**Background**

Our university laboratory studies how a walking rhythm can arise from a body and the floor alone, and we build our own test machines. We need a small, soft-legged, pneumatic walker without a brain: four legs, no electrics, and nothing on board or on the bench that times the steps. Students will run it, change it and mend it.

**Goals**

- Hop forward on a flat, dry floor when fed with air at constant pressure. Each leg keeps its own beat; the legs may influence each other only through the body and the floor.
- Carry our motion-capture markers (11.1 mm balls on 18 mm adhesive bases): one on each foot and at least four on the body, in a pattern that shows the heading.
- Use the same leg in all four places. One leg must come off with hand tools while the other three stay on.

**Constraints**

- Volume: 5 robots a year.
- Size: within a circle of 650 mm and a height of 300 mm, tether aside, to suit the cameras' field.
- Mass: 0.8 kg at most, without the tether. There is no payload but the markers.
- Loads: landing on two feet at three times the robot's own weight, again and again.
- Air: a bench regulator set to 550 kPa, 610 kPa at most, that gives up to 170 normal litres a minute. The air comes down from an overhead line through 1 m of 4 mm hose with a 2.6 mm bore. Whatever can see the full supply must hold 610 kPa.
- Environment: indoors, dry, 15 to 30 °C.
- Cost: no more than 1,000 euros a robot in materials, bought parts and outside work, with no tooling to be written off over later years.

**Design reasoning**

**What one leg has to do**

I expect the robot to weigh about 0.6 kg. Standing on four feet, each carries 1.5 N. Landing on two at three times the weight gives 3 × 0.6 × 9.81 / 2 = 8.8 N a foot. I design for 10 N, which covers a robot of up to 0.68 kg.

The air budget is 170 / 4 = 42.5 Nl/min a leg. With no timer allowed, each leg has to shut off its own air at the end of its stroke and open it again after the return. One central air oscillator would be simpler to tune, but it would dictate the gait, which is what the laboratory wants to see arise by itself.

**A leg that keeps its own beat**

The actuator must empty without an exhaust valve, so it leaks all the time and works at tens of kPa. A 10 mm cylinder at 44 kPa pushes with only 3.5 N and would need a 95 mm lever. A flat pouch spreads the same pressure over the leg, weighs a few grams and costs little. I fold one of two segments, 50 mm wide and about 53 and 70 mm long, between a fixed tray and the leg.

For the hinge I weigh a pin, a return spring and a separate valve against one silicone sleeve that does all three jobs. The pin hinge is more exact, but it adds three pieces and a sliding seal to each leg. The sleeve wins. It is 47 mm long, of 30 Shore A silicone, with a 7.5 × 6.5 mm bore. The supply runs through it into the hollow leg, and from the leg's side a 3 mm hose loops back to the pouch.

The leg's inner end is cut at 20 degrees. As the pouch drives the leg down, the sleeve bends and the roof of its bore lies down on that slanted mouth. The mouth covers 62 mm², so 550 kPa holds the seat on it with 34 N. The seat therefore follows the mouth back while the pouch vents, and the robot's weight has to peel it off. I estimate that it shuts at 32 to 34 degrees and opens at about 13. That gap makes the beat, and it has still to be tested.

Bare silicone will not hold the supply. At 610 kPa its thinnest wall, 1.65 mm at the bore's corners, sees 0.61 × 8.7 / (2 × 1.65) = 1.6 MPa, more than the stiffness of such rubber, so it would balloon. A bought polyester braid, cast into the surface, takes the 3.7 N/mm of hoop load (0.61 × 6).

**Vents and torque**

The pouch has twelve vents. Full 1.3 mm holes would open 15.9 mm² in all. I cut each only half round, as a slit 0.15 mm wide, which leaves 3.5 mm². For the same flow the pressure goes with the inverse square of the area, so full holes would hold about a twentieth of the pressure. With the slits I estimate 44 kPa with all four valves open, at 36 Nl/min a leg, and 90 kPa with one pair open. Six vents face grooves in the tray and six lie beside the leg, above the pouch's own returning end; a vent that this covers only raises the pressure.

The pouch bears on the 12.6 mm sleeve from 8 to 27 mm from the hinge, and on the 8 mm leg from there to 52 mm. That gives 0.012 N·m for each kPa at the end of the stroke: 0.53 N·m on four legs and 1.08 on a pair. The need is about 0.33 N·m for weight, the foot's drag and the sleeve. On one pair weight and drag double, to about 0.59. Both estimates leave a margin, but slits 0.19 mm wide would use up the first: 44 × (0.15 / 0.19)² = 27 kPa, or 0.33 N·m.

A 10 N landing is 1.18 N·m, more than the pouch holds at the end of its stroke. I let the leg give and put a rubber dome under each housing, 3.2 mm off the floor in front and 1.8 mm behind. I allow 50 N on each. The dome sits below the shoulder that bears on the body, so this load goes straight up.

**A body of rails**

A flat plate is easy to make, but it leaves the hoses no protected room. I choose two pentagonal rings, one turned by 36 degrees, joined by ten struts, so that every side panel is a triangle. The rings' corners lie on a 255 mm circle, which keeps legs and hose loops inside the 650 mm circle, and the truss is 133 mm high. The pentagon spaces the legs at 72 and 108 degrees, which makes the stance longer along the travel (393 mm) than across it (278 to 292 mm).

Solid 11 mm beams would weigh 2,850 mm × 121 mm² × 1.01 g/cm³ = 350 g, nearly half the allowed mass. Slots through both ways leave four rails of 2.75 mm, a quarter of the section. A thin batten halfway up each strut ties the rails against buckling.

The rear legs clamp to the middles of two bottom edges. A landing twists such an edge with 10 N × 150 mm = 1.5 N·m, so these two edges are webbed, with small windows. The front legs sit under two corners, where there is no flat face to clamp to, so a bracket forks into each corner. The front legs then hang lower, and the truss leans back by 4.6 degrees.

**Making five a year**

Twenty of each leg piece a year cannot pay for injection tools under the cost aim, so nearly everything rigid is printed. The frame is sintered PA12: the truss is wider than the filament printer's bed, and its open rails need no supports and trap no powder. Spider and brackets are PLA, cheap and stiff enough at room temperature, laid so that arms and forks bend along the layers. Housing, tray, clip and limb tube are printed in clear, milky or grey resin; housing and tube hold airways that turn a corner. Those are flushed before curing, and the M3 ports are tapped afterwards.

The sleeve is cast in a printed mould. The pouch films are 0.15 mm polypropylene, laser-cut, sealed flat with a 5 mm seam and only then folded. A sawn and milled polypropylene bar, welded under the inner film, takes the hose nipple. The hub collar is turned from aluminium. Nipples, push-in unions, hoses, ties, domes and screws are bought.

**Hoses, assembly and service**

The tether enters a Y above the hub. Two 4 mm risers pass through the collar to two more Ys inside the truss, and four 3 mm hoses loop down through the open base to the housings.

Each leg is built on the bench. The pouch goes onto the tray's pegs and the clip slides over it. The sleeve goes onto the housing's beaded spigot, then through the cap, and two screws squeeze its flange. The limb tube is threaded through the pouch's tail into the sleeve and tied. One M4 screw, driven from outside into a captive nut, hangs the module on the body. To remove a leg I pull off one hose and undo that screw. Under the front right leg runs the rear right one's hose, which is first pushed aside.

**Check against the brief**

- No electrics, no timer: met, the sleeve valves alone switch the air.
- Hopping, and legs that fall into step: to be tested. A leg held clear of the floor may stay shut, since nothing peels its valve open. If landing doesn't free it, the valve's mouth must be made smaller.
- Legs linked only through body and floor: missed. They share one air line, so a leg's pressure rises when others shut. Before release each leg needs its own hose from the overhead line, throttled to its share of the 170 Nl/min, and the torque on one pair must be worked out anew. The brief gives one hose, so I ask the laboratory whether four may hang there.
- Markers: met, four on the feet and five on the spider at uneven radii of 77 to 86 mm.
- Same leg everywhere, removable alone: met.
- Size: the circle is met, about 545 mm over the hose loops. The height is met standing, at 239 mm, but missed in motion: with all four legs at full stroke the top is at about 304 mm, before any hop. Before release the top Y must go below the hub, into the truss, or give way to separate hoses; the markers are then highest, at about 278 mm, and whether a hop stays within the 22 mm left has to be measured. The lower Ys begin 16 mm under the collar and the top Y is 33 mm long, so to fit it there I have to lay out the lower Ys and their four hoses anew. The laboratory's answer on four hoses decides which way I go. The model doesn't have either change yet: it still shows the shared air line and the Y above the hub.
- Mass: about 0.6 kg by estimate, to be weighed.
- Landing, again and again: to be tested. The leg tube sees about 17 MPa where its rib ends, which has still to be set against the cured resin's fatigue strength. I estimate that a rear edge twists 5 degrees, which is the soft spot of the body: about 13 mm at the foot (150 × tan 5°). Before release that edge must be stiffened, first by closing its windows.
- Air flow: to be tested. I estimate 144 Nl/min at 550 kPa and about 157 at 610. That is only 8% under 170, too close for an estimate; if the test exceeds it, the supply hoses need throttles. The laser's kerf sets the leak, so each pouch must be flow-tested.
- Holding 610 kPa: bought air parts are rated for 1 MPa; each leg is to be tested shut.
- Environment: met by the choice of materials. PLA, the first of them to soften, does so at about 55 °C, against 30 °C in the room.
- Cost: not costed; before release the prices of materials, bought parts and outside work must be summed against the 1,000 euros. Printing without tools, PLA where it suffices, film pouches and standard fittings serve it.

One trade-off remains: the 1.8 mm under the rear domes confines the robot to flat floors. The stroke has no hard stop, so a leg can overshoot 35 degrees in the air. That is still open: I have to work out how far sleeve and pouch can follow, and add a stop if a leg swings further.

design.py (build123d, millimetres) builds the pieces and their assembly, and ends with product, the parts list, where each made piece names the folder of its shop programs. Its other words: bodies: what moves as one, the first standing still; joins: how the copies of a body hold; joints: a tree, each at 0 in the pose drawn; flexible: thin and springy; cables: drawn only; order: each copy with the way it comes from, and how far; show: about six seconds of the product at work; tube: a soft hose that may be pinched shut; flexes: a piece that bends as the hinge; slings: cloth or cord fast to two bodies; yearly: how many are made in a year; spec: the ratings, loads, sizes and flows of such a product; drives: what moves each axis; balances: it walks, flies, swims or balances. Part 1 of 2:

FILE: design.py
"""Four-limb pneumatic hopper: a truss body on four self-oscillating air limbs, with no electrics."""
import math

from build123d import *


def sin(degrees):
    return math.sin(math.radians(degrees))


def cos(degrees):
    return math.cos(math.radians(degrees))


def tan(degrees):
    return math.tan(math.radians(degrees))


# ---- Truss: a pentagonal antiprism, z = 0 under the bottom ring; the robot hops toward -y
SIDES = 5
STEP = 360 / SIDES
EDGE = 150
HEIGHT = 133
BEAM = 11
SLOT = 5.5
RAIL = (BEAM - SLOT) / 2
RING_SLOT = 102
STRUT_FOOT, STRUT_HEAD = 14, 25  # solid ends of a strut
BATTEN_W, BATTEN_T = 9, 2  # a thin plate halfway up a strut ties its four rails, which in nylon would buckle on a landing
APOTHEM = EDGE / 2 / tan(STEP / 2)
MIDDLE = APOTHEM - BEAM / 2  # centre line of a ring beam
BOTTOM_EDGES = [270 + STEP * k for k in range(SIDES)]
TOP_EDGES = [90 + STEP * k for k in range(SIDES)]
FRONT = [270 - STEP / 2, 270 + STEP / 2]  # limbs under two corners
REAR = [90 - STEP / 2, 90 + STEP / 2]  # limbs under two edges
FIT, FINE_FIT = 0.25, 0.15  # play a side on sintered and filament pieces, and on resin ones
LEAD = 0.5  # lead-in chamfers
BOLT_HOLE = 4.5  # ISO 273 clearance for M4
SEAT_LENGTH = 32  # solid seat in each rear edge
GROOVE, WINDOW, WINDOW_R, POST = 1, 12, 2, 7  # the slots in the two rear edges, and the posts that brace them
WALL, HEAD_ROOM = 9, 8.5  # what a limb's tab is screwed against, and the counterbore for an ISO 7380 M4 head
NUT_FLATS, NUT_H, NUT_PLAY = 7, 5, 0.3  # ISO 10511 M4, and the play in its pocket
CORNER_TIE_AT = 13

# ---- Spider and hub
ARM_W, ARM_H = 18, 11.4
LUG_HOLE = 4
LUG_PLAY = 0.4  # five lugs must meet five slots at once
HUB_HOLE = 10
COLLAR_D, COLLAR_H = 13, 10
COLLAR_GROOVE_AT, COLLAR_GROOVE_W, COLLAR_GROOVE_H = 3, 0.5, 0.3  # a fine groove round its head
COLLAR_SHANK = 7
COLLAR_PLAY = 0.3
RISER_D, RISER_BORE = 4, 2.6  # 4 x 2.6 polyurethane hose
COLLAR_BORE = 2 * RISER_D
MARKER_AT = [77, 82, 86, 77, 81]  # uneven, so that the tracking cameras can tell the heading
BALL_D, BALL_AT = 11.1, 8
BASE_D, BASE_T = 18, 1.5
NECK_D, STUD_D, STUD_L = 5, 3, 4
BALL_SEAM, BASE_SCORE = 0.3, 0.3
TAPE_W, TAPE_T, TAPE_DROP = 16, 0.15, 9
FOOT_TAPE, FOOT_TAPE_T = 20, 0.5

# ---- Push-in Y unions
Y_LENGTH, Y_PITCH, Y_SOCKET, Y_BARREL = 33, 9, 9, 9
Y_DEPTH, Y_BITE = 11, 0.3  # hose in a port, and the bite of its grab ring and seal
Y_AIRWAY = 2.2
Y_EYE_D, Y_EYE_OUT, Y_RIB = 5.5, 0.8, 0.6  # the boss round a union's mounting hole, and the rib along its parting line
RING_T, RING_HEAD = 2.5, 1.8  # a release ring stands so far out, and its head is so thick
RING_SLEEVE_D, RING_SLEEVE_L = 6, 3
Y_TOP_AT = HEIGHT + 56
Y_LOWER = [(-4, -6, HEIGHT - 26, 24), (-8, 6, HEIGHT - 26, 42)]  # x, y, z of the inlet, and its lean

# ---- Hose nipples: M3, with a barb for 3 x 2 hose
HOSE_D = 3
NIPPLE_D, NIPPLE_PITCH, NIPPLE_L, NIPPLE_BORE = 3, 0.5, 6, 1.5
NIPPLE_FLATS, NIPPLE_HEX = 4.5, 2.5
NIPPLE_STEM, NIPPLE_BARB, NIPPLE_OUT = 2.2, 2.8, 5
TAP_DRILL, TAP_DEPTH = NIPPLE_D - NIPPLE_PITCH, 7
AIRWAY = 2.6

# ---- Limb module: x outward along the tray, 0 on the cap's front face, the tray above
BODY_W, BODY_H, BODY_L, CAP_L, BODY_R = 28, 24, 38, 16, 4
BODY_TOP = BODY_H / 2
INLET_X, INLET_BOSS, INLET_OUT = -30, 10, 2
TAB_Z, TAB_W, TAB_T, TAB_END, TAB_R = 30, 18, 10, 6, 2  # the upright tab that is screwed to the body
TAB_X = TAB_T - BODY_L  # its clamped face
NUT_WALL = 3.5  # between that face and the nut
SHOULDER_Z, SHOULDER_W = 23, 8  # the buttress before the tab, whose top bears under the body
LUG_L, LUG_W, LUG_T, LUG_Z = 14, 12, 4, -5
CAP_SCREW_Y, CAP_SCREW_Z = 9.5, -7
CAP_SCREW_HOLE, CAP_SCREW_SINK_D, CAP_SCREW_SINK = 3.2, 6, 6
CAP_SCREW_PILOT, CAP_SCREW_DEPTH = 2.5, 11  # for a 2.9 mm thread-forming screw
BUMPER_R, BUMPER_X, BUMPER_SINK = 8, -25, 0.8  # the bumper that a housing lands on, and its recess
TRAY_T, TRAY_W, TRAY_L, TRAY_FLARE = 4, 62, 76, 17
TRAY_TOP = BODY_TOP + TRAY_T
TRAY_STEP = 1.5  # a shoulder on each edge, which the clip stops on
HAUNCH_W, HAUNCH_H, HAUNCH_X = 20, 2.5, 8  # stiffens the tray's root
CLIP_X, CLIP_L, CLIP_WALL, CLIP_FLOOR, CLIP_GAP = 46, 26, 2, 3, 34
JAW_R, JAW_EDGE_R = 2, 1  # the jaws' free corners and upper edges are rounded
CLIP_LIP, CLIP_SETBACK = 3.4, 10  # lips under the tray's edges; the floor begins beyond the pouch's turn
LEDGE_Y, LEDGE_RAMP = 24.5, 6  # ledges beside the walls, which both ends of the inlet bar bear on, and their lead-in
CLIP_PLAY, KEY_L, KEY_W, KEY_H, KEY_RAMP = 0.15, 8, 3, 0.6, 3  # the keys that snap the clip into the tray's back
PEG_D, PEG_HOLE, PEG_X, PEG_Y = 4, 4.5, 71, 22  # the pegs that the pouch hangs on
HINGE_Z = -2  # the sleeve bends over the cap's mouth
REST, STROKE = 11, 35  # a limb's angle from its tray as it stands, with its sleeve straight, and its swing from there

# ---- Sleeve and its seat: x from the hinge, along the tube
SLEEVE_D, SLEEVE_ROOT, SLEEVE_END = 12, -23, 24
BORE_W, BORE_H, BORE_R = 7.5, 6.5, 1.5  # flats that clock spigot, sleeve and tube; the upper one is the valve's seat
ROOT_D, ROOT_T, ROOT_SQUEEZE = 17, 4, 0.6  # the flange on the sleeve's root, which the cap's collar presses onto the housing
BRAID_T = 0.3
BRAID_D = SLEEVE_D + 2 * BRAID_T
BRAID_END, BRAID_FLARE = -22, 1.2  # the braid spreads into that flange
CAP_PLAY = 0.3  # round the sleeve in the cap's bore
GRIP, NECK, BARB, BARB_BACK = 0.15, 0.25, 0.6, 0.3  # how far a stem stands over the bore on each side: plain, behind its barb, at its barb
SPIGOT_END, SPIGOT_BORE = -16, 4  # the spigot keeps the flange from folding in
BEAD, BEAD_X, BEAD_L, BEAD_BACK = 0.9, -18.5, 1, 2.5  # its bead is the root's seal: it squeezes the sleeve's wall by a fifth in the cap's bore
PILOT_D, BELL_R = 18, 6  # the cap's collar, and its mouth that the sleeve bends over
PILOT_END = SLEEVE_ROOT + ROOT_T - ROOT_SQUEEZE
BELL_PROUD = 0.8  # that mouth stands forward into the bend, where it bears the pouch's push

# ---- Limb tube: x from the hinge, along the tube
MOUTH_SLANT, MOUTH_HEEL = 20, 7  # the valve's mouth, whose heel lies out in the free sleeve, so that its seat can follow it
NOSE_WALL, RIM_R = 1.1, 0.4  # the mouth is as wide as the nose allows, and its rim is rounded
BARB_X, BARB_L = 14.5, 6  # behind the sleeve's tie
FLANGE_D, FLANGE_T = 12, 2.5
OUTLET_X, OUTLET_D, OUTLET_L = 31, 7, 11
BAR_W, BAR_H, BAR_EDGE = 8, 6.5, 2
LEG = 118
PAD_R, PAD_CENTRE = 9.5, 2.5
EYE_TOP, EYE_RAMP = 6, 8  # the disc that the pad sticks under
BAND_D, BAND_Z, BAND_H = 22.5, 1.5, 5.5

# ---- Pouch: two films, heat-sealed flat to each other round the chamber, then folded in a zigzag
FILM = 0.15
POUCH_T = 2 * FILM
SEGMENT_L, SEGMENT_W, MARGIN = 70, 50, 5
POUCH_W = SEGMENT_W + 2 * MARGIN
WAIST_W, WAIST_L, WAIST_FLARE = 48, 12, 7
FOLD_X = TRAY_L - SEGMENT_L
LIES, RETURN_X = 7, 52  # the second segment runs out this far above the tube's axis, and turns back here toward the flange
FLANGE_X = SLEEVE_END + POUCH_T
RIB_SLOPE = math.degrees(math.atan2((FLANGE_D - BAR_H) / 2, RETURN_X - FLANGE_X - FLANGE_T))  # of the rib on the tube that it comes back on
TAIL_R, TAIL, TAIL_CORNER, TAIL_HOLE = 0.7, 12, 14, 10.5
VENT_D, VENT_PITCH = 1.3, 10
VENT_SLIT = 0.15  # each vent is cut half round, and its chad hangs on as under a blunt punch; the slit meters the air
TRAY_VENT_X, TRAY_VENT_ROWS = 35, (0, -VENT_PITCH)  # the first segment's two rows of three, each under a groove in the tray
LEG_VENT_X, LEG_VENT_ROWS = 25, (15, -15)  # the second segment's, in the open on both sides of the tube
DUCT_W, DUCT_H, DUCT_END = 3, 1, 2  # those grooves, which open behind the fold
PLUG_W, PLUG_L, PLUG_OUT, PLUG_WING = 55, 21, 2, 3  # the inlet bar under the pouch's end
PLUG_T, PLUG_Y, PLUG_BOSS = 6, 12, 12  # and its boss
PORT_D, PORT_X = 3, 62  # the air's way up through the inner film
CHAMBER_X, THROAT_W, THROAT_R = 53, 12, 3  # a seam across the pouch ends the chamber short of the bar; only a throat runs on to the port
THROAT_ROOM_L, THROAT_ROOM_H = 20, 1  # a hollow in the tray, where the films part along the throat

# ---- Corner bracket: x outward from the truss's axis
PLATE_T, PLATE_W, PLATE_BACK, PLATE_FRONT = 11, 56, 73, 103
PRONG_W, CROSSBAR = 8, 17
PRONG_Y = (PLATE_W - PRONG_W) / 2
CHEEK = 3.5  # of the truss, beside a prong's pocket

# ---- Cable ties
SMALL_TIE, LARGE_TIE = (2.5, 1), (3.6, 1.2)  # width, thickness
STRAP_Z, FOLD_TIE_X, FOLD_TIE_ARCH, SLEEVE_TIE_X = 9, 8.3, 8.5, 18
SLEEVE_PINCH = 0.5  # on each side
HUB_TIE_TURN, HUB_TIE_HEAD = -13, -58
HUB_TIE_WAY = [(3.3, 11), (13, 21), (44, 16), (79, 12), (105, 7), (121, 1.5)]  # its tail over the top ring
BRACKET_TIE_AT, BRACKET_TIE_BACK, BRACKET_TIE_TAIL = 36, 88, 16

# ---- Where the limbs sit
REAR_PITCH = -8  # trays against the truss, outer end up
REAR_BOLT_AT, REAR_BOLT_Z, FRONT_INSET = 98, 6.8, 10
BOLT = Pos(TAB_X, 0, TAB_Z)
REAR_MOUNT = Pos(REAR_BOLT_AT, 0, REAR_BOLT_Z) * Rot(0, REAR_PITCH, 0) * BOLT.inverse()
FRONT_MOUNT = Pos(REAR_MOUNT.position.X - FRONT_INSET, 0, -PLATE_T - SHOULDER_Z)
SWING = Pos(0, 0, HINGE_Z) * Rot(0, REST, 0)
MOUNTS = [Rot(0, 0, a) * FRONT_MOUNT for a in FRONT] + [Rot(0, 0, a) * REAR_MOUNT for a in REAR]
NAMES = ["front right", "front left", "rear left", "rear right"]

# The robot stands on its four pads, which leans the truss backward.
front_pad, rear_pad = ((MOUNTS[k] * SWING * Pos(LEG, 0, PAD_CENTRE)).position for k in (0, 2))
LEAN = Rot(-math.degrees(math.atan2(rear_pad.Z - front_pad.Z, rear_pad.Y - front_pad.Y)), 0, 0)
STANCE = Pos(0, 0, PAD_R - (LEAN * Pos(front_pad)).position.Z) * LEAN
LIMBS = [STANCE * mount for mount in MOUNTS]
LEGS = [limb * SWING for limb in LIMBS]

ON_FLOOR = (Align.CENTER, Align.CENTER, Align.MIN)
FROM_X = (Align.MIN, Align.CENTER, Align.CENTER)
TO_X = (Align.MAX, Align.CENTER, Align.CENTER)
FROM_X_ON_FLOOR = (Align.MIN, Align.CENTER, Align.MIN)


def across(x):
    """The plane square to X at x; a sketch's axes on it are Y and Z."""
    return Plane.YZ.offset(x)


# ---------------------------------------------------------------- cable ties
def tie_band(outline, thickness, radius):
    """A tie's band, drawn tight round the given corners."""
    with BuildSketch() as inner:
        Polygon(*outline, align=None)
        fillet(inner.vertices(), radius)
    with BuildSketch() as band:
        add(offset(inner.sketch, thickness, mode=Mode.PRIVATE))
        add(inner.sketch, mode=Mode.SUBTRACT)
    return band.sketch


def tie(band, size, head_at, head_way, tail=2.0):
    """A closed cable tie in the XY plane: band, ratchet head, and the end that sticks out of it."""
    width, thickness = size
    head = width + 2
    with BuildPart() as part:
        extrude(band, width / 2, both=True)
        with Locations(Pos(*head_at) * Rot(0, 0, head_way)):
            Box(0.8 * head, head, head, align=FROM_X)
            if tail > head:
                with Locations((thickness, -tail / 2)):
                    Box(thickness, tail, width, align=FROM_X)
            else:
                Box(0.8 * head + tail, thickness, width, align=FROM_X)
    return part.part


SNUG = 0.1  # a band's inner corner
LUG_TIE_TOP = BEAM / 2 - math.sqrt((LUG_HOLE / 2) ** 2 - (SMALL_TIE[0] / 2) ** 2)
corner_face = [Vector(APOTHEM, way * (EDGE / 2 - CORNER_TIE_AT)).rotate(Axis.Z, -way * STEP / 2) for way in (1, -1)]
corner_back = [Vector(APOTHEM - BEAM - 1, way * (EDGE / 2 - CORNER_TIE_AT)).rotate(Axis.Z, -way * STEP / 2) for way in (1, -1)]
CORNER_LOOP = [(p.X, p.Y) for p in (corner_face[0], Vector(APOTHEM / cos(STEP / 2), 0), corner_face[1], corner_back[1], corner_back[0])]
CORNER_TIES = [Rot(0, 0, 270) * Pos(0, 0, HEIGHT - BEAM / 2), Rot(0, 0, FRONT[0]) * Pos(0, 0, BEAM / 2)]
PLATE_EDGE = (PLATE_W / 2 + (BRACKET_TIE_AT + LARGE_TIE[0] / 2) * cos(STEP / 2)) / sin(STEP / 2)
BRACKET_LOOP = [(BRACKET_TIE_BACK, -PLATE_T), (PLATE_EDGE, -PLATE_T), (APOTHEM, 0), (APOTHEM, BEAM), (BRACKET_TIE_BACK, BEAM)]
BRACKET_TIE = Rot(0, 0, STEP / 2) * Pos(0, -BRACKET_TIE_AT, 0) * Rot(90, 0, 0)


def make_spider_tie():
    loop = [(-BEAM / 2, 0), (0, -2), (BEAM / 2, 0), (BEAM / 2, LUG_TIE_TOP), (-BEAM / 2, LUG_TIE_TOP)]
    return tie(tie_band(loop, SMALL_TIE[1], SNUG), SMALL_TIE, (BEAM / 2, 1.5), 0)


def make_corner_tie():
    x, y = ((a + b) / 2 for a, b in zip(CORNER_LOOP[1], CORNER_LOOP[2]))
    return tie(tie_band(CORNER_LOOP, SMALL_TIE[1], SNUG), SMALL_TIE, (x, y), STEP / 2, 0.5)


def make_bracket_tie():
    return tie(tie_band(BRACKET_LOOP, LARGE_TIE[1], SNUG), LARGE_TIE, (APOTHEM, BEAM / 2), 0, BRACKET_TIE_TAIL + BEAM / 2)


def make_body_strap():
    loop = [(-BODY_L, -BODY_W / 2), (0, -BODY_W / 2), (0, BODY_W / 2), (-BODY_L, BODY_W / 2)]
    return tie(tie_band(loop, LARGE_TIE[1], BODY_R), LARGE_TIE, (-BODY_R - 1, BODY_W / 2), 90, 1)


def make_fold_tie():
    """It keeps the pouch's fold at the tray's root; the slack of its arch lets the air through the fold."""
    side, under, thickness = WAIST_W / 2, BODY_TOP - POUCH_T, LARGE_TIE[1]
    with BuildSketch() as inner:
        with BuildLine():
            Polyline((-side, TRAY_TOP), (-side, under), (side, under), (side, TRAY_TOP))
            ThreePointArc((side, TRAY_TOP), (0, TRAY_TOP + FOLD_TIE_ARCH), (-side, TRAY_TOP))
        make_face()
    with BuildSketch() as band:
        add(offset(inner.sketch, thickness, mode=Mode.PRIVATE))
        add(inner.sketch, mode=Mode.SUBTRACT)
    return tie(band.sketch, LARGE_TIE, (side, TRAY_TOP), 0, 1)


def make_sleeve_tie():
    inside = BRAID_D / 2 - SLEEVE_PINCH
    with BuildSketch() as band:
        Circle(inside + LARGE_TIE[1])
        Circle(inside, mode=Mode.SUBTRACT)
    return tie(band.sketch, LARGE_TIE, (inside * cos(-40), inside * sin(-40)), -40, 0.5)


def make_hub_tie():
    """An open tie that runs through the hub beside the risers, head down."""
    (x, z), (width, thickness) = HUB_TIE_WAY[0], SMALL_TIE
    with BuildPart() as part:
        with BuildLine(Plane.XZ) as path:
            Line((x, HUB_TIE_HEAD), (x, z))
            Spline(*HUB_TIE_WAY, tangents=((0, 1), (3, -1)), tangent_scalars=(1, 1))
        with BuildSketch(Plane.XY.offset(HUB_TIE_HEAD)):
            with Locations((x, 0)):
                Rectangle(thickness, width)
        sweep(path=path.line)
        with BuildSketch(Plane.XZ):
            with Locations((x, HUB_TIE_HEAD - width)):
                RectangleRounded(2 * width + 1, 2 * width + 2, 1.5)
                Rectangle(width, thickness + 0.5, mode=Mode.SUBTRACT)
        extrude(amount=width / 2 + 0.5, both=True)
    return part.part


# ---------------------------------------------------------------- truss, spider, brackets
def make_strut(length):
    """Four rails between two solid ends, along Z, with a batten halfway."""
    rail = length - STRUT_FOOT - STRUT_HEAD
    with BuildPart() as strut:
        Box(BEAM, BEAM, length, align=ON_FLOOR)
        with Locations((0, 0, STRUT_FOOT)):
            for turn in (0, 90):
                Box(2 * BEAM, SLOT, rail, rotation=(0, 0, turn), align=ON_FLOOR, mode=Mode.SUBTRACT)
        with Locations((0, 0, STRUT_FOOT + rail / 2)):
            Box(BATTEN_W, BATTEN_W, BATTEN_T)
    return strut.part


def ring_plan(edges):
    with BuildSketch() as ring:
        RegularPolygon(APOTHEM, SIDES, major_radius=False, rotation=edges[0] + STEP / 2)
        RegularPolygon(APOTHEM - BEAM, SIDES, major_radius=False, rotation=edges[0] + STEP / 2, mode=Mode.SUBTRACT)
    return ring.sketch


def tab_room():
    """What a limb's tab, its buttress and its screw take out of the piece that carries them; the origin is on the screw, in the clamped face."""
    back, low, lead = -TAB_T - 2 * FIT, SHOULDER_Z - TAB_Z, 2 * LEAD
    with BuildPart() as room:
        with BuildSketch(Plane.XZ):
            Polygon((0, 2 * BEAM), (back, 2 * BEAM), (back, low + lead), (back - lead, low), (back - lead, low - BEAM), (2 * WALL, low - BEAM),
                    (2 * WALL, low), (lead, low), (0, low + lead), align=None)
        extrude(amount=TAB_W / 2 + FIT, both=True)
        Cylinder(BOLT_HOLE / 2, 3 * WALL, rotation=(0, 90, 0))
        with Locations((WALL, 0, 0)):
            Cylinder(HEAD_ROOM / 2, WALL, rotation=(0, 90, 0), align=ON_FLOOR)
    return room.part


def make_frame():
    # sintered nylon, since the truss is wider than the filament printer's bed
    corner = MIDDLE / cos(STEP / 2)
    rear_bolts, room = [Rot(0, 0, a) * REAR_MOUNT * BOLT for a in REAR], tab_room()
    with BuildPart() as frame:
        for z, edges in ((0, BOTTOM_EDGES), (HEIGHT - BEAM, TOP_EDGES)):
            with BuildSketch(Plane.XY.offset(z)):
                add(ring_plan(edges))
            extrude(amount=BEAM)
            with Locations(*[Rot(0, 0, a) * Pos(MIDDLE, 0, z + BEAM / 2) for a in edges]):
                Box(2 * BEAM, RING_SLOT, SLOT, mode=Mode.SUBTRACT)
                Box(SLOT, RING_SLOT, 2 * BEAM, mode=Mode.SUBTRACT)
        for a in TOP_EDGES:  # a bottom corner lies under the middle of each top edge
            for turn in (-STEP / 2, STEP / 2):
                foot = Vector(corner * cos(a), corner * sin(a), BEAM / 2)
                head = Vector(corner * cos(a + turn), corner * sin(a + turn), HEIGHT - BEAM / 2)
                outward = (cos(a + turn / 2), sin(a + turn / 2), 0)
                strut = Plane(foot, x_dir=outward, z_dir=head - foot) * make_strut((head - foot).length)
                for at, way in ((a, turn), (a + turn, -turn)):  # mitred to its neighbour at each corner
                    strut = split(strut, Plane((0, 0, 0), z_dir=(-way * sin(at), way * cos(at), 0)), mode=Mode.PRIVATE)
                add(strut)
        # a limb twists each rear edge, and open rails of nylon would give: webs join its upper and its lower rails, and posts part its slot into four windows
        for a in REAR:
            edge = Rot(0, 0, a) * Pos(MIDDLE, 0, 0)
            with Locations(edge):
                Box(BEAM - 2 * GROOVE, RING_SLOT, BEAM - GROOVE, align=ON_FLOOR)
                Box(BEAM, SEAT_LENGTH, BEAM, align=ON_FLOOR)
            with BuildSketch(Plane(edge * Pos(0, 0, BEAM / 2) * Plane.YZ.location)):
                with GridLocations(RING_SLOT - 2 * WINDOW - POST, 0, 2, 1), GridLocations(WINDOW + POST, 0, 2, 1):
                    RectangleRounded(WINDOW, SLOT, WINDOW_R)
            extrude(amount=BEAM, both=True, mode=Mode.SUBTRACT)
        # seats for the rear limbs: a boss outside, a notch for the tab inside
        with Locations(*rear_bolts):
            Box(WALL, SEAT_LENGTH, 2 * (TAB_Z - SHOULDER_Z), align=FROM_X)
            add(room, mode=Mode.SUBTRACT)
        for a in FRONT:
            with BuildSketch():
                add(ring_plan(BOTTOM_EDGES))
                Rectangle(EDGE, PLATE_W + 2 * CHEEK, rotation=a, align=(Align.MIN, Align.CENTER), mode=Mode.INTERSECT)
            extrude(amount=BEAM)
            with Locations(*[Rot(0, 0, a) * Pos(0, y, BEAM / 2) for y in (PRONG_Y, -PRONG_Y)]):
                Box(EDGE, PRONG_W + 2 * FIT, SLOT, align=FROM_X, mode=Mode.SUBTRACT)
        # ways for the two corner ties
        for place in CORNER_TIES:
            extrude(place * tie_band(CORNER_LOOP, 2.5 * SMALL_TIE[1], SNUG), SMALL_TIE[0] / 2 + LEAD, both=True, mode=Mode.SUBTRACT)
    return frame.part


def make_spider():
    """z = 0 is the face that lies on the top ring."""
    with BuildPart() as spider:
        with BuildSketch():
            with PolarLocations(APOTHEM / 2, SIDES, TOP_EDGES[0]):
                Rectangle(APOTHEM, ARM_W)
            Circle(HUB_HOLE / 2, mode=Mode.SUBTRACT)
        extrude(amount=ARM_H)
        with BuildSketch():
            with PolarLocations(MIDDLE, SIDES, TOP_EDGES[0]):
                Rectangle(SLOT - 2 * LUG_PLAY, ARM_W)
        extrude(amount=-BEAM)
        chamfer(spider.edges().group_by(Axis.Z)[0], LEAD)
        chamfer(spider.edges().filter_by(GeomType.CIRCLE).sort_by(Axis.Z)[0], LEAD)
        with Locations(*[Rot(0, 0, a) * Pos(MIDDLE, 0, -BEAM / 2) for a in TOP_EDGES]):
            Cylinder(LUG_HOLE / 2, BEAM, rotation=(0, 90, 0), mode=Mode.SUBTRACT)
    return spider.part


def make_corner_bracket():
    """A plate under the bottom ring, whose two forks slide outward into the ring at a corner."""
    bolt, room = FRONT_MOUNT * BOLT, tab_room()
    prong_low, prong_high = RAIL + 2 * FIT, BEAM - RAIL - FIT
    edges = [Rot(0, 0, way * STEP / 2) for way in (1, -1)]
    ring_insides = [edge * Pos(APOTHEM - BEAM - FIT, 0, 0) for edge in edges]
    with BuildPart() as bracket:
        with BuildSketch(Plane.XY.offset(-PLATE_T)):
            with Locations((PLATE_BACK, 0)):
                Rectangle(PLATE_FRONT - PLATE_BACK, PLATE_W, align=(Align.MIN, Align.CENTER))
        extrude(amount=PLATE_T)
        with Locations((PLATE_FRONT - CROSSBAR, 0, 0)):
            Box(CROSSBAR, PLATE_W, prong_high, align=FROM_X_ON_FLOOR)
        with Locations(*ring_insides):
            Box(2 * BEAM, 2 * EDGE, BEAM, align=FROM_X_ON_FLOOR, mode=Mode.SUBTRACT)
        with Locations(*[(bolt.position.X, y, -PLATE_T) for y in (PRONG_Y, -PRONG_Y)]):
            Box(APOTHEM, PRONG_W, PLATE_T + prong_high, align=FROM_X_ON_FLOOR)
        with Locations(*[edge * Pos(APOTHEM, 0, 0) for edge in edges]):
            Box(EDGE, 2 * EDGE, EDGE, align=FROM_X, mode=Mode.SUBTRACT)
        with Locations(*ring_insides):
            Box(2 * BEAM, 2 * EDGE, prong_low, align=FROM_X_ON_FLOOR, mode=Mode.SUBTRACT)
        # slot for the limb's tab; its screw is driven from outside, under the ring's corner
        with Locations(bolt):
            add(room, mode=Mode.SUBTRACT)
        # a slot for a tie behind each rail
        for way, edge in zip((1, -1), edges):
            with Locations(edge * Pos(BRACKET_TIE_BACK - LARGE_TIE[1], -way * BRACKET_TIE_AT, 0)):
                Box(2 * LARGE_TIE[1], LARGE_TIE[0] + 1, 4 * PLATE_T, mode=Mode.SUBTRACT)
    return bracket.part


def make_hub_collar():
    """Guides the two riser hoses through the hub; z = 0 is its shoulder."""
    with BuildPart() as collar:
        Cylinder((HUB_HOLE - COLLAR_PLAY) / 2, COLLAR_SHANK, align=ON_FLOOR)
        with Locations((0, 0, -COLLAR_H)):
            Cylinder(COLLAR_D / 2, COLLAR_H, align=ON_FLOOR)
        ends = collar.edges().filter_by(GeomType.CIRCLE).group_by(Axis.Z)
        chamfer(ends[0] + ends[-1], LEAD)
        with BuildSketch(Plane.XY.offset(COLLAR_GROOVE_AT - COLLAR_H)):
            Circle(COLLAR_D)
            Circle(COLLAR_D / 2 - COLLAR_GROOVE_H, mode=Mode.SUBTRACT)
        extrude(amount=COLLAR_GROOVE_W, mode=Mode.SUBTRACT)
        Cylinder(COLLAR_BORE / 2, 4 * COLLAR_H, mode=Mode.SUBTRACT)
    return collar.part


# ---------------------------------------------------------------- limb module
def body_block(top=BODY_TOP):
    """The rounded block that housing and cap make together."""
    with BuildPart() as block:
        with Locations((-BODY_L, 0, -BODY_TOP)):
            Box(BODY_L, BODY_W, BODY_TOP + top, align=FROM_X_ON_FLOOR)
        fillet(block.edges().filter_by(lambda e: e.center().Z < top - 1), BODY_R)
    return block.part


def nipple_port(depth, mouth=NIPPLE_D):
    """The hollow for an M3 nipple, from its mouth at z = 0 down: the tapped hole, then the airway. A printed one has the core size, for the tap to cut."""
    with BuildPart() as port:
        Cylinder(mouth / 2, TAP_DEPTH, rotation=(180, 0, 0), align=ON_FLOOR)
        Cylinder(TAP_DRILL / 2, depth, rotation=(180, 0, 0), align=ON_FLOOR)
    return port.part


def stem(*stations):
    """A stem along X with the flats of the sleeve's bore; each station is (x, how far it stands over the bore)."""
    with BuildPart() as part:
        for x, over in stations:
            with BuildSketch(across(x)):
                RectangleRounded(BORE_W + 2 * over, BORE_H + 2 * over, BORE_R + over)
        loft(ruled=True)
    return part.part


def cap_screws(x):
    """The two cap screws' places at x, looking rearward."""
    return [Pos(x, y, CAP_SCREW_Z) * Rot(0, -90, 0) for y in (CAP_SCREW_Y, -CAP_SCREW_Y)]


def on_sleeve(x):
    """The plane square to the straight sleeve at x, in the module."""
    return Plane(SWING * across(x).location)


INLET = Pos(INLET_X, BODY_W / 2 + INLET_OUT, 0) * Rot(-90, 0, 0)
OUTLET = Pos(OUTLET_X, OUTLET_L, 0) * Rot(-90, 0, 0)
FEED = Pos(PLUG_OUT, PLUG_Y, -PLUG_T / 2) * Rot(0, 90, 0)
HEAD_SEAT = BOLT * Pos(WALL, 0, 0) * Rot(0, 90, 0)
NUT_SEAT = BOLT * Pos(-NUT_WALL, 0, 0) * Rot(0, -90, 0)
BUMPER = Pos(BUMPER_X, 0, BUMPER_SINK - BODY_TOP)
PEGS = [(PEG_X, y, BODY_TOP) for y in (PEG_Y, -PEG_Y)]
PEG_L = POUCH_T + PLUG_T
KEY_Y = (CLIP_GAP + KEY_W) / 2


def make_housing():
    """The rear of the module: air inlet, seat for the sleeve's flange, beaded spigot, two mounting tabs."""
    port, elbow = nipple_port(BODY_W / 2 + INLET_OUT, TAP_DRILL), INLET_X / cos(REST)
    spigot = stem((SLEEVE_ROOT - 1, GRIP), (BEAD_X - BEAD_BACK, GRIP), (BEAD_X, BEAD), (BEAD_X + BEAD_L, BEAD), (SPIGOT_END, GRIP - LEAD))
    with BuildPart() as housing:
        with BuildSketch(Plane.XY.offset(-BODY_TOP)):
            Rectangle(2 * BODY_L, BODY_W)
        extrude(amount=BODY_H)
        # the tab and its buttress, rounded into the block
        with Locations((-BODY_L, 0, BODY_TOP)):
            Box(TAB_T, TAB_W, TAB_Z + TAB_END - BODY_TOP, align=FROM_X_ON_FLOOR)
            Box(TAB_T + WALL, SHOULDER_W, SHOULDER_Z - BODY_TOP, align=FROM_X_ON_FLOOR)
        fillet(housing.edges().filter_by_position(Axis.Z, BODY_TOP, BODY_TOP).filter_by(lambda e: abs(e.center().Y) < TAB_W / 2 + 1 and -BODY_L + 1 < e.center().X < 0), TAB_R)
        fillet(housing.edges().filter_by(Axis.Y).filter_by_position(Axis.Z, SHOULDER_Z, SHOULDER_Z).sort_by(Axis.X)[0], 2 * LEAD)
        chamfer(housing.edges().group_by(Axis.Z)[-1], LEAD)
        add(body_block(TAB_Z + 2 * TAB_END), mode=Mode.INTERSECT)
        split(bisect_by=across(-CAP_L), keep=Keep.BOTTOM)
        with Locations((-BODY_L, 0, LUG_Z)):
            Box(LUG_L, LUG_W, LUG_T, align=TO_X)
        with Locations((INLET_X, BODY_W / 2 - 1, 0)):
            Cone(INLET_BOSS / 2, INLET_BOSS / 2 - 1.5, INLET_OUT + 1, rotation=(-90, 0, 0), align=ON_FLOOR)
        # a pocket for the sleeve's flange and the cap's collar, the spigot in it, and the airway from the inlet
        with BuildSketch(on_sleeve(SLEEVE_ROOT)):
            Circle(PILOT_D / 2 + FINE_FIT)
        extrude(amount=-SLEEVE_ROOT, mode=Mode.SUBTRACT)
        with Locations(SWING):
            add(spigot)
        with BuildSketch(on_sleeve(elbow)):
            Circle(SPIGOT_BORE / 2)
        extrude(amount=-elbow, mode=Mode.SUBTRACT)
        with Locations((INLET_X, 0, -AIRWAY)):
            Cylinder(AIRWAY / 2 + LEAD, HINGE_Z - elbow * sin(REST) + 2 * AIRWAY, align=ON_FLOOR, mode=Mode.SUBTRACT)
        with Locations(INLET):
            add(port, mode=Mode.SUBTRACT)
        with Locations(*cap_screws(-BODY_L)):
            CounterBoreHole(CAP_SCREW_HOLE / 2, CAP_SCREW_SINK_D / 2, CAP_SCREW_SINK, BODY_L)
        # the nut drops into a slot that centres it and keeps it from turning
        with Locations(BOLT):
            Cylinder(BOLT_HOLE / 2, 4 * TAB_T, rotation=(0, 90, 0), mode=Mode.SUBTRACT)
        with BuildSketch(Plane(NUT_SEAT)):
            RegularPolygon((NUT_FLATS + NUT_PLAY) / 2, 6, major_radius=False)
            Rectangle(2 * TAB_END, NUT_FLATS + NUT_PLAY, align=(Align.MIN, Align.CENTER))
        extrude(amount=NUT_H + NUT_PLAY, mode=Mode.SUBTRACT)
        with Locations((-BODY_L - LUG_L + LUG_W / 2, 0, LUG_Z)):
            Cylinder(BOLT_HOLE / 2, 2 * LUG_T, mode=Mode.SUBTRACT)
        with Locations(BUMPER):
            Cylinder(BUMPER_R + FINE_FIT, 2 * BUMPER_SINK, rotation=(180, 0, 0), align=ON_FLOOR, mode=Mode.SUBTRACT)
    return housing.part


def make_tray():
    """The cap that traps the sleeve's flange, in one piece with the plate that the pouch bears on."""
    waist_x, wide = FOLD_TIE_X + LARGE_TIE[0] / 2, TRAY_W / 2 + TRAY_STEP
    half = [(-CAP_L, BODY_W / 2), (waist_x, WAIST_W / 2), (TRAY_FLARE, wide), (CLIP_X, wide), (CLIP_X, TRAY_W / 2), (TRAY_L, TRAY_W / 2)]
    bore = BRAID_D / 2 + CAP_PLAY
    knee = BELL_PROUD - bore * tan(STROKE / 2)  # where the sleeve's underside bends at full stroke
    duct_start = TRAY_VENT_X + VENT_PITCH + 2 * DUCT_W  # with room for the film to creep as it swells
    with BuildPart() as tray:
        add(body_block())
        split(bisect_by=across(-CAP_L), keep=Keep.TOP)
        with BuildSketch(Plane.XY.offset(BODY_TOP)) as plan:
            Polygon(*[(x, -y) for x, y in half], *half[::-1], align=None)
            fillet(plan.vertices().group_by(Axis.X)[-1], 2)
            fillet(plan.vertices().filter_by(lambda v: abs(v.X - TRAY_FLARE) < 0.1), 12)
        extrude(amount=TRAY_T)
        with BuildSketch(Plane.XZ):
            Polygon((-CAP_L, TRAY_TOP), (HAUNCH_X, TRAY_TOP), (0, TRAY_TOP + HAUNCH_H), (-HAUNCH_X, TRAY_TOP + HAUNCH_H), align=None)
        extrude(amount=HAUNCH_W / 2, both=True)
        # the collar that pilots it in the housing and presses on the flange
        with BuildSketch(Plane(SWING)):
            Polygon((PILOT_END, 0), (-CAP_L / 2, 0), (-CAP_L / 2, PILOT_D / 2), (PILOT_END + LEAD, PILOT_D / 2), (PILOT_END, PILOT_D / 2 - LEAD), align=None)
        revolve(axis=SWING.x_axis)
        # the sleeve slips through this bore, and bends over its bell mouth
        with BuildSketch(Plane(SWING)) as way:
            Polygon((PILOT_END - LEAD, 0), (knee + BELL_R, 0), (knee + BELL_R, bore + BELL_R * tan(STROKE)), (knee, bore), (PILOT_END + LEAD, bore),
                    (PILOT_END - LEAD, bore + 2 * LEAD), align=None)
            fillet(way.vertices().filter_by(lambda v: abs(v.X - knee) < 0.1), BELL_R)
        revolve(axis=SWING.x_axis, mode=Mode.SUBTRACT)
        with Locations(*cap_screws(-CAP_L)):
            CounterSinkHole(CAP_SCREW_PILOT / 2, CAP_SCREW_HOLE / 2, CAP_SCREW_DEPTH, 90)
        with Locations(*PEGS):
            Cylinder(PEG_D / 2, PEG_L, rotation=(180, 0, 0), align=ON_FLOOR)
        chamfer(tray.edges().filter_by_position(Axis.X, CLIP_X + 1, TRAY_L).group_by(Axis.Z)[0], LEAD)
        with BuildSketch(Plane.XY.offset(BODY_TOP)):
            with Locations((PORT_X + (THROAT_W - THROAT_ROOM_L) / 2, PLUG_Y)):
                SlotOverall(THROAT_ROOM_L, THROAT_W)
        extrude(amount=THROAT_ROOM_H, mode=Mode.SUBTRACT)
        # grooves that let the first segment's vents blow
        with BuildSketch(Plane.XY.offset(BODY_TOP)):
            with Locations(*[((DUCT_END + duct_start) / 2, y) for y in TRAY_VENT_ROWS]):
                SlotOverall(duct_start - DUCT_END, DUCT_W)
        extrude(amount=DUCT_H, mode=Mode.SUBTRACT)
        # pockets for the clip's keys
        with Locations(*[(CLIP_X + CLIP_L / 2, y, TRAY_TOP) for y in (KEY_Y, -KEY_Y)]):
            Box(KEY_L + 2 * FINE_FIT, KEY_W + 4 * FINE_FIT, 2 * (KEY_H + CLIP_PLAY), mode=Mode.SUBTRACT)
    return tray.part


def make_pouch_clip():
    """A C that slides on the tray's edges up to its shoulders, snaps into its back, and keeps the inlet bar on its pegs; z = 0 is the tray's back."""
    inside_w, inside_h, groove = TRAY_W + 2 * FINE_FIT, TRAY_T + PEG_L + CLIP_PLAY, TRAY_T + POUCH_T + FINE_FIT
    between_lips, ledge = inside_w - 2 * CLIP_LIP, TRAY_T + POUCH_T + PLUG_WING + CLIP_PLAY
    hanging = (Align.CENTER, Align.MAX)
    with BuildPart() as clip:
        with BuildSketch(Plane.YZ) as section:
            with Locations((0, CLIP_WALL)):
                Rectangle(inside_w + 2 * CLIP_WALL, CLIP_WALL + inside_h + CLIP_FLOOR, align=hanging)
            fillet(section.vertices().group_by(Axis.Y)[-1], BODY_R)
            fillet(section.vertices().group_by(Axis.Y)[0], 1)
            # three steps: for the tray, for the bar's wings, and for its boss and the pegs
            for width, depth in ((inside_w, groove), (between_lips, ledge), (2 * LEDGE_Y, inside_h)):
                Rectangle(width, depth, align=hanging, mode=Mode.SUBTRACT)
            fillet(section.vertices().filter_by_position(Axis.Y, -inside_h - 0.1, 0.1 - inside_h), LEAD)
            Rectangle(CLIP_GAP, 4 * CLIP_WALL, mode=Mode.SUBTRACT)
            fillet(section.vertices().group_by(Axis.Y)[-1].filter_by_position(Axis.X, -CLIP_GAP / 2 - 0.1, CLIP_GAP / 2 + 0.1), JAW_EDGE_R)
        extrude(amount=CLIP_L)
        chamfer(clip.edges().group_by(Axis.X)[0].filter_by(Axis.Y).filter_by_position(Axis.Z, -groove - 0.1, 0.1), LEAD)
        with BuildSketch(Plane.XY.shift_origin((CLIP_L / 2, 0, 0))):  # rounds the jaws' free corners
            Rectangle(CLIP_L, CLIP_GAP + 2 * JAW_R)
            with GridLocations(0, CLIP_GAP + 4 * JAW_R, 1, 2):
                RectangleRounded(CLIP_L, 4 * JAW_R, JAW_R, mode=Mode.SUBTRACT)
        extrude(amount=CLIP_WALL, mode=Mode.SUBTRACT)
        with BuildSketch(Plane.XY.offset(-groove)):
            RectangleRounded(2 * CLIP_SETBACK, between_lips, BODY_R)
        extrude(amount=-inside_h, mode=Mode.SUBTRACT)
        fillet(clip.edges(Select.LAST).filter_by(Plane.XY).filter_by(lambda e: 1 < e.center().X and abs(e.center().Y) < 1 and e.center().Z < -inside_h - 1), LEAD)
        with BuildSketch(Plane.XZ):  # lead-ins on the ledges and on the floor
            with Locations((CLIP_SETBACK - BODY_R, -ledge)):
                Polygon((0, -2 * LEAD), (LEDGE_RAMP, 0), (0, 0), align=None)
        extrude(amount=between_lips / 2, both=True, mode=Mode.SUBTRACT)
        with BuildSketch(Plane.XZ):
            with Locations((CLIP_SETBACK, -inside_h)):
                Polygon((0, -LEAD), (2 * LEAD, 0), (0, 0), align=None)
        extrude(amount=LEDGE_Y - 2 * LEAD, both=True, mode=Mode.SUBTRACT)
        with BuildSketch(Plane.XZ.offset(KEY_Y), Plane.XZ.offset(-KEY_Y)):  # keys: a long ramp on, a steep one off
            with Locations((CLIP_L / 2, 0)):
                Polygon((-KEY_L / 2, 0), (KEY_RAMP - KEY_L / 2, -KEY_H), (KEY_L / 2 - KEY_H, -KEY_H), (KEY_L / 2, 0), align=None)
        extrude(amount=KEY_W / 2, both=True)
    return clip.part


def braid_skin(pinch=0.0):
    """The braid round the sleeve, from its spread end in the flange to the tube's flange; pinch: how far the tie draws it in."""
    r, half = SLEEVE_D / 2, LARGE_TIE[0] / 2
    tied = [(SLEEVE_TIE_X - half - 1, r), (SLEEVE_TIE_X - half, r - pinch), (SLEEVE_TIE_X + half, r - pinch), (SLEEVE_TIE_X + half + 1, r)]
    inside = [(BRAID_END, r + BRAID_FLARE), (PILOT_END, r), *(tied if pinch else []), (SLEEVE_END, r)]
    with BuildPart() as braid:
        with BuildSketch():
            Polygon(*inside, *[(x, y + BRAID_T) for x, y in inside[::-1]], align=None)
        revolve(axis=Axis.X)
    return braid.part


def make_sleeve():
    """Hinge, return spring and valve seat in one: a straight, flanged tube of 30 Shore A silicone, cast into its braid."""
    braid = braid_skin()
    with BuildPart() as sleeve:
        with BuildSketch(across(SLEEVE_ROOT)):
            Circle(SLEEVE_D / 2)
        extrude(amount=SLEEVE_END - SLEEVE_ROOT)
        with BuildSketch(across(SLEEVE_ROOT)):
            Circle(ROOT_D / 2)
        extrude(amount=ROOT_T)
        with BuildSketch(across(SLEEVE_ROOT)):
            RectangleRounded(BORE_W, BORE_H, BORE_R)
        extrude(amount=SLEEVE_END - SLEEVE_ROOT, mode=Mode.SUBTRACT)
        add(braid, mode=Mode.SUBTRACT)
    return sleeve.part


NOSE_W, NOSE_H = BORE_W + 2 * GRIP, BORE_H + 2 * GRIP


def make_limb_tube():
    """Valve nose, barb, flange, side outlet, leg and foot eye. Near full stroke the roof of the sleeve's bore snaps onto the slanted mouth and shuts it."""
    mouth = Plane(Pos(MOUTH_HEEL, 0, NOSE_H / 2) * Rot(0, -MOUTH_SLANT, 0))
    shank = stem((BARB_X - BARB_L, GRIP), (BARB_X, BARB), (BARB_X + BARB_BACK, NECK), (FLANGE_X - FLANGE_T, NECK), (FLANGE_X, BARB))
    port, front, neck = nipple_port(OUTLET_L, TAP_DRILL), FLANGE_X + FLANGE_T, LEG - BAND_D / 2
    with BuildPart() as tube:
        with BuildSketch(across(BARB_X)):
            RectangleRounded(NOSE_W - 2 * RIM_R, NOSE_H - 2 * RIM_R, BORE_R + GRIP - RIM_R)
        extrude(amount=SLEEVE_ROOT - BARB_X)
        split(bisect_by=mouth.offset(-RIM_R), keep=Keep.BOTTOM)
        offset(amount=RIM_R)  # rounds lip and rim
        split(bisect_by=across(BARB_X - BARB_L), keep=Keep.BOTTOM)
        add(shank)
        with BuildSketch(across(FLANGE_X)):
            Circle(FLANGE_D / 2)
        extrude(amount=FLANGE_T)
        chamfer(tube.edges().filter_by(GeomType.CIRCLE).filter_by(lambda e: abs(e.radius - FLANGE_D / 2) < 0.1), LEAD)
        with BuildSketch(across(front)) as bar:
            Rectangle(BAR_W, BAR_H)
            chamfer(bar.vertices(), BAR_EDGE)
        extrude(amount=LEG - front)
        # a rib that stiffens the leg's root, and that the pouch's tail lies on
        with BuildSketch(Plane.XZ):
            Polygon((front - 1, 0), (RETURN_X, 0), (RETURN_X, BAR_H / 2), (front, FLANGE_D / 2), (front - 1, FLANGE_D / 2), align=None)
        extrude(amount=BAR_W / 2 - BAR_EDGE, both=True)
        with Locations((OUTLET_X, 0, 0)):
            Cylinder(OUTLET_D / 2, OUTLET_L, rotation=(-90, 0, 0), align=ON_FLOOR)
        # the leg rises into the eye, over a socket for the pad
        with BuildSketch(Plane.XZ):
            Polygon((neck - EYE_RAMP, 0), (LEG, 0), (LEG, EYE_TOP), (neck, EYE_TOP), align=None)
        extrude(amount=BAR_W / 2, both=True)
        with Locations((LEG, 0, PAD_CENTRE)):
            Cylinder(PAD_R + FINE_FIT, BAR_H + 1, rotation=(180, 0, 0), align=ON_FLOOR, mode=Mode.SUBTRACT)
            Cylinder(PAD_R, EYE_TOP - PAD_CENTRE, align=ON_FLOOR)
        # the nose's wide bore narrows to the airway inside the barb
        with BuildSketch(across(SLEEVE_ROOT)):
            SlotOverall(NOSE_W - 2 * NOSE_WALL, NOSE_H - 2 * NOSE_WALL)
        extrude(amount=MOUTH_HEEL - SLEEVE_ROOT, mode=Mode.SUBTRACT)
        with Locations(mouth.location * Pos(-NOSE_WALL / sin(MOUTH_SLANT) - RIM_R, 0, 0)):  # blunts the feather edge at the mouth's heel
            Cylinder(BORE_R, 2 * NOSE_WALL, mode=Mode.SUBTRACT)
        with Locations((MOUTH_HEEL, 0, 0)):
            Cone(NOSE_H / 2 - NOSE_WALL - GRIP, AIRWAY / 2, BARB_L, rotation=(0, 90, 0), align=ON_FLOOR, mode=Mode.SUBTRACT)
        with BuildSketch(across(SLEEVE_ROOT)):
            Circle(AIRWAY / 2)
        extrude(amount=OUTLET_X + AIRWAY - SLEEVE_ROOT, mode=Mode.SUBTRACT)
        with Locations(OUTLET):
            add(port, mode=Mode.SUBTRACT)
    return tube.part


def make_foot_cap():
    """The white disc over the foot's eye. It carries the marker, and its skirt takes the pad's sideways load."""
    with BuildPart() as cap:
        Cylinder(BAND_D / 2, BAND_H, align=ON_FLOOR)
        chamfer(cap.edges().filter_by(GeomType.CIRCLE), LEAD)
        with BuildSketch():
            Circle(PAD_R + FIT)
            Rectangle(BAND_D, BAR_W + 2 * FIT, align=(Align.MAX, Align.CENTER))
        extrude(amount=EYE_TOP - BAND_Z, mode=Mode.SUBTRACT)
    return cap.part


# ---------------------------------------------------------------- pouch
# The fold fills the gap between tray and sleeve; the turn lets the film down onto the tube's rib.
FOLD_R = (FOLD_X * sin(REST) + (BODY_TOP - HINGE_Z) * cos(REST) - LIES) / (1 + cos(REST))
FOLD_END = (SWING.inverse() * Pos(FOLD_X, 0, BODY_TOP - FOLD_R)).position.X  # along the tube
TURN_R = (LIES - BAR_H / 2 - POUCH_T * cos(RIB_SLOPE)) / (1 + cos(RIB_SLOPE))


def zigzag():
    """The outer film's outer face from the inlet's end to the tail: (straight, radius, turn); left turns are positive, with X to the right and Z up."""
    tail_r = TAIL_R + POUCH_T
    turn_start = RETURN_X + (TURN_R + POUCH_T) * sin(RIB_SLOPE)
    back = (RETURN_X - TAIL_R * sin(RIB_SLOPE) - FLANGE_X - TAIL_R) / cos(RIB_SLOPE)
    tail_start = BAR_H / 2 + back * sin(RIB_SLOPE) - TAIL_R * cos(RIB_SLOPE)
    return [(TRAY_L - FOLD_X, FOLD_R, 180 - REST), (turn_start - FOLD_END, TURN_R, -180 - RIB_SLOPE), (back, tail_r, 90 + RIB_SLOPE), (tail_start + TAIL, 0, 0)]


def layer(depth):
    """One film, depth inside the outer face: its start (x, z) and its runs (straight, inner radius, turn)."""
    return (TRAY_L, BODY_TOP - depth), [(length, radius - depth - FILM if turn > 0 else radius + depth if turn else 0, turn) for length, radius, turn in zigzag()]


OUTER_FILM, INNER_FILM = layer(0), layer(FILM)


def folded(start, runs):
    """The edge view of a folded film, for Plane.XZ."""
    at, heading, near, far = Vector(*start), 180, [], []
    for length, radius, turn in runs:
        way, left = Vector(cos(heading), sin(heading)), Vector(-sin(heading), cos(heading))
        end = at + way * length
        near.append((at, end))
        far.append((at + left * FILM, end + left * FILM))
        at = end
        if turn:
            centre = at + left * (radius + FILM if turn > 0 else -radius)
            for side, point in ((near, at), (far, at + left * FILM)):
                side.append(tuple(centre + (point - centre).rotate(Axis.Z, turn * k / 2) for k in range(3)))
            at, heading = near[-1][-1], heading + turn
    with BuildSketch(Plane.XZ) as edge_view:
        with BuildLine():
            for points in (*near, *far, (near[0][0], far[0][0]), (near[-1][-1], far[-1][-1])):
                (Line if len(points) == 2 else ThreePointArc)(*points)
        make_face()
    return edge_view.sketch

# Half the pouch's plan, (x, y): narrower at the fold between its two segments
WAIST = [(0, WAIST_W / 2), (WAIST_L, WAIST_W / 2), (WAIST_L + WAIST_FLARE, POUCH_W / 2)]
FOLD_ARC = math.radians(180 - REST) * (FOLD_R - FILM)


def chamber():
    """The air chamber on the unfolded pouch, x from its inlet end. A seam, MARGIN wide, runs all round this outline,
    so that the peg holes and the tail's hole lie in dead film outside it, and only the throat lies over the inlet bar."""
    fold = TRAY_L - FOLD_X + FOLD_ARC / 2
    start, end, port = TRAY_L - CHAMBER_X, fold + SEGMENT_L, TRAY_L - PORT_X
    waist = [(fold + way * (FOLD_ARC / 2 + x - FOLD_X + MARGIN), y - MARGIN) for way, corners in ((-1, WAIST[:0:-1]), (1, WAIST[1:])) for x, y in corners]
    side = [(start, SEGMENT_W / 2), *waist, (end, SEGMENT_W / 2)]
    with BuildSketch() as plan:
        Polygon(*[(x, -y) for x, y in side], *side[::-1], align=None)
        with Locations((start, PLUG_Y)):
            SlotCenterToCenter(2 * (start - port), THROAT_W)
        fillet(plan.vertices().filter_by_position(Axis.X, start - 0.1, start + 0.1), THROAT_R)
        fillet(plan.vertices().group_by(Axis.X)[-1], MARGIN)
    return plan.sketch


def pouch_film(start, runs):
    with BuildPart() as film:
        extrude(folded(start, runs), POUCH_W / 2, both=True)
        with BuildSketch(Plane.XY.offset(BODY_TOP)):
            Polygon(*WAIST, (0, POUCH_W / 2), align=None)
            mirror(about=Plane.XZ)
        extrude(amount=-BODY_TOP, mode=Mode.SUBTRACT)
        with BuildSketch(Plane(SWING * Pos(SLEEVE_END, 0, -TAIL) * Plane.YZ.location)):
            Rectangle(2 * POUCH_W, TAIL_CORNER, align=(Align.CENTER, Align.MIN))
            RectangleRounded(POUCH_W, 4 * TAIL_CORNER, TAIL_CORNER, align=(Align.CENTER, Align.MIN), mode=Mode.SUBTRACT)
        extrude(amount=2 * POUCH_T, both=True, mode=Mode.SUBTRACT)
        with Locations(SWING * Pos(SLEEVE_END, 0, 0)):
            Cylinder(TAIL_HOLE / 2, 4 * POUCH_T, rotation=(0, 90, 0), mode=Mode.SUBTRACT)
        with Locations(*PEGS):
            Cylinder(PEG_HOLE / 2, PEG_L, mode=Mode.SUBTRACT)
    return film.part


TRAY_VENTS = [(TRAY_VENT_X + k * VENT_PITCH, y) for y in TRAY_VENT_ROWS for k in (-1, 0, 1)]
LEG_VENTS = [(LEG_VENT_X + k * VENT_PITCH, y) for y in LEG_VENT_ROWS for k in (-1, 0, 1)]


def make_outer_film():
    """It has all twelve vents: six face the tray's grooves, six the open air beside the tube. None is covered."""
    with BuildSketch() as slit:
        SlotArc(Edge.make_circle((VENT_D - VENT_SLIT) / 2, start_angle=0, end_angle=180), VENT_SLIT)
    with BuildPart() as film:
        add(pouch_film(*OUTER_FILM))
        for face, vents in ((Plane.XY.offset(BODY_TOP), TRAY_VENTS), (Plane(SWING * Pos(0, 0, LIES)), LEG_VENTS)):
            with BuildSketch(face):
                with Locations(*vents):
                    add(slit.sketch)
            extrude(amount=POUCH_T, both=True, mode=Mode.SUBTRACT)
    return film.part


def make_inner_film():
    """It has the port, round which it is welded onto the inlet bar."""
    with BuildPart() as film:
        add(pouch_film(*INNER_FILM))
        with Locations((PORT_X, PLUG_Y, BODY_TOP)):
            Cylinder(PORT_D / 2, 4 * POUCH_T, mode=Mode.SUBTRACT)
    return film.part


DRILL_POINT = 0.3
PORT_DEPTH = PLUG_T / 2 + LEAD
FEED_DEPTH = PLUG_OUT + TRAY_L - PORT_X


def make_pouch_inlet():
    """A bar that the inner film is welded onto, round its port; its boss takes the feedback hose's nipple. The origin is the middle of the pouch's end."""
    port = nipple_port(FEED_DEPTH)
    with BuildPart() as plug:
        with Locations((PLUG_OUT, 0, -PLUG_WING / 2)):
            Box(PLUG_L, PLUG_W, PLUG_WING, align=TO_X)
        with Locations((PLUG_OUT, PLUG_Y, -PLUG_T / 2)):
            Box(PLUG_L, PLUG_BOSS, PLUG_T, align=TO_X)
        with Locations(FEED):
            add(port, mode=Mode.SUBTRACT)
        with Locations((PORT_X - TRAY_L, PLUG_Y, 0)):
            Hole(PORT_D / 2, PORT_DEPTH)
        with Locations((PORT_X - TRAY_L, PLUG_Y, -PORT_DEPTH)):
            Cone(PORT_D / 2, 0, DRILL_POINT * PORT_D, rotation=(180, 0, 0), align=ON_FLOOR, mode=Mode.SUBTRACT)
        with Locations(*[(x - TRAY_L, y, 0) for x, y, _ in PEGS]):
            Hole(PEG_HOLE / 2)
    return plug.part


# ---------------------------------------------------------------- bought parts
def y_ports(outlet):
    """Where the three ports of a Y open, looking outward, and the hose that each takes. The inlet is at z = 0."""
    return [(Pos(), RISER_D), *[(Pos(x, 0, -Y_LENGTH) * Rot(180, 0, 0), outlet) for x in (-Y_PITCH / 2, Y_PITCH / 2)]]


def make_y_union(outlet):
    waist = Y_SOCKET - 2
    with BuildPart() as union:
        for port, _ in y_ports(outlet):
            with Locations(port * Pos(0, 0, -RING_T - Y_BARREL)):
                Cylinder(Y_SOCKET / 2 + 0.1, Y_BARREL, align=ON_FLOOR)
            with Locations(port * Pos(0, 0, -RING_T - Y_BARREL - 6)):
                Cylinder(waist / 2, 6, align=ON_FLOOR)
        with BuildSketch(Plane.XZ.offset(-waist / 2 - 0.3)):
            with Locations((0, -Y_LENGTH / 2)):
                RectangleRounded(Y_PITCH + waist + 0.6, 9, 3.5)
        extrude(amount=waist + 0.6)
        with Locations((0, 0, -Y_LENGTH / 2 - 2)):
            Box(Y_PITCH + waist + 0.6 + Y_RIB, Y_RIB, Y_BARREL - 2)
            Cylinder(Y_EYE_D / 2, waist + 0.6 + 2 * Y_EYE_OUT, rotation=(90, 0, 0))
            Cylinder(1.6, 2 * Y_SOCKET, rotation=(90, 0, 0), mode=Mode.SUBTRACT)
        for port, hose in y_ports(outlet):
            with Locations(port):
                CounterBoreHole((hose - Y_BITE) / 2, RING_SLEEVE_D / 2, RING_T + RING_SLEEVE_L, Y_DEPTH)
        # the passages inside
        branch = -Y_LENGTH / 2 + 2
        with Locations((0, 0, branch)):
            Cylinder(Y_AIRWAY / 2, Y_PITCH + Y_AIRWAY + 0.4, rotation=(0, 90, 0), mode=Mode.SUBTRACT)
            Cylinder(Y_AIRWAY / 2 - 0.1, -branch, align=ON_FLOOR, mode=Mode.SUBTRACT)
        with Locations(*[(x, 0, -Y_LENGTH) for x in (-Y_PITCH / 2, Y_PITCH / 2)]):
            Cylinder(Y_AIRWAY / 2 - 0.1, Y_LENGTH + branch, align=ON_FLOOR, mode=Mode.SUBTRACT)
    return union.part


def make_release_ring():
    with BuildPart() as ring:
        with Locations((0, 0, -RING_HEAD)):
            Cylinder(Y_SOCKET / 2 - 0.1, RING_HEAD, align=ON_FLOOR)
        chamfer(ring.edges().group_by(Axis.Z)[-1], 0.4)
        with Locations((0, 0, -RING_T - RING_SLEEVE_L)):
            Cylinder(RING_SLEEVE_D / 2, RING_SLEEVE_L + RING_T - RING_HEAD, align=ON_FLOOR)
        Hole(RISER_D / 2 + 0.1)
    return ring.part


Y_TOP = Pos(0, 0, Y_TOP_AT) * Rot(0, 0, 90)
Y_BRANCHES = [Pos(x, y, z) * Rot(0, lean, 0) for x, y, z, lean in Y_LOWER]


def make_riser(k):
    """4 mm hose from an outlet of the top Y, through the hub, into a lower Y."""
    top, low, down = Y_TOP * y_ports(RISER_D)[k + 1][0], Y_BRANCHES[k], Vector(0, 0, -1)
    y = math.copysign(RISER_D / 2, top.position.Y)
    start, end = (top * Pos(0, 0, -Y_DEPTH)).position, (low * Pos(0, 0, -Y_DEPTH)).position
    enters, leaves = Vector(0, y, HEIGHT + COLLAR_SHANK + 2), Vector(0, y, HEIGHT - COLLAR_H)
    with BuildPart() as hose:
        with BuildLine() as path:
            Line(start, top.position)
            Spline(top.position, enters, tangents=(down, down))
            Line(enters, leaves)
            Spline(leaves, low.position, tangents=(down, (end - low.position).normalized()))
            Line(low.position, end)
        with BuildSketch(Plane(start, z_dir=down)):
            Circle(RISER_D / 2)
            Circle(RISER_BORE / 2, mode=Mode.SUBTRACT)
        sweep(path=path.line)
    return hose.part


BALL_FLAT = BALL_AT - math.sqrt((BALL_D / 2) ** 2 - (NECK_D / 2) ** 2)


def make_marker_base():
    """Two scores cross on its face."""
    with BuildPart() as base:
        Cylinder(BASE_D / 2, BASE_T, align=ON_FLOOR)
        chamfer(base.edges().group_by(Axis.Z)[-1], 0.4)
        with Locations((0, 0, BASE_T)):
            for turn in (45, -45):
                Box(2 * BASE_D, BASE_SCORE, 2 * BASE_SCORE, rotation=(0, 0, turn), mode=Mode.SUBTRACT)
        Cylinder(NECK_D / 2, BALL_FLAT, align=ON_FLOOR)
        Cylinder(STUD_D / 2, BALL_FLAT + STUD_L, align=ON_FLOOR)
    return base.part


def make_marker_ball():
    """The two grooves are the seams of its reflective skin."""
    with BuildPart() as ball:
        with BuildSketch(Plane.XZ.shift_origin((0, 0, BALL_AT))):
            Circle(BALL_D / 2)
            Rectangle(BALL_D, BALL_D, align=(Align.CENTER, Align.MIN), mode=Mode.INTERSECT)
            with Locations((0, BALL_D / 2)):
                Rectangle(BALL_SEAM, BALL_SEAM, mode=Mode.SUBTRACT)
        revolve(axis=Axis((0, 0, BALL_AT), (1, 0, 0)))
        with BuildSketch(Plane.XZ.shift_origin((0, 0, BALL_AT))):
            Circle(BALL_D)
            Circle(BALL_D / 2 - BALL_SEAM / 3, mode=Mode.SUBTRACT)
        extrude(amount=BALL_SEAM / 2, both=True, mode=Mode.SUBTRACT)
        split(bisect_by=Plane.XY.offset(BALL_FLAT), keep=Keep.TOP)
        Cylinder(STUD_D / 2, BALL_FLAT + STUD_L + 1, align=ON_FLOOR, mode=Mode.SUBTRACT)
    return ball.part


def make_marker_tape():
    with BuildPart() as tape:
        with BuildSketch(Plane.XZ):
            Polygon((-TAPE_W / 2, BASE_T + TAPE_T), (-TAPE_W / 2, -TAPE_DROP / 3), (-2, -TAPE_DROP), (2, -TAPE_DROP), (TAPE_W / 2, -TAPE_DROP / 3), (TAPE_W / 2, BASE_T + TAPE_T), align=None)
        extrude(amount=ARM_W / 2 + TAPE_T, both=True)
        with Locations((0, 0, BASE_T - ARM_H)):
            Box(2 * TAPE_W, ARM_W, ARM_H, align=ON_FLOOR, mode=Mode.SUBTRACT)
        Hole(NECK_D / 2 + 0.5)
    return tape.part
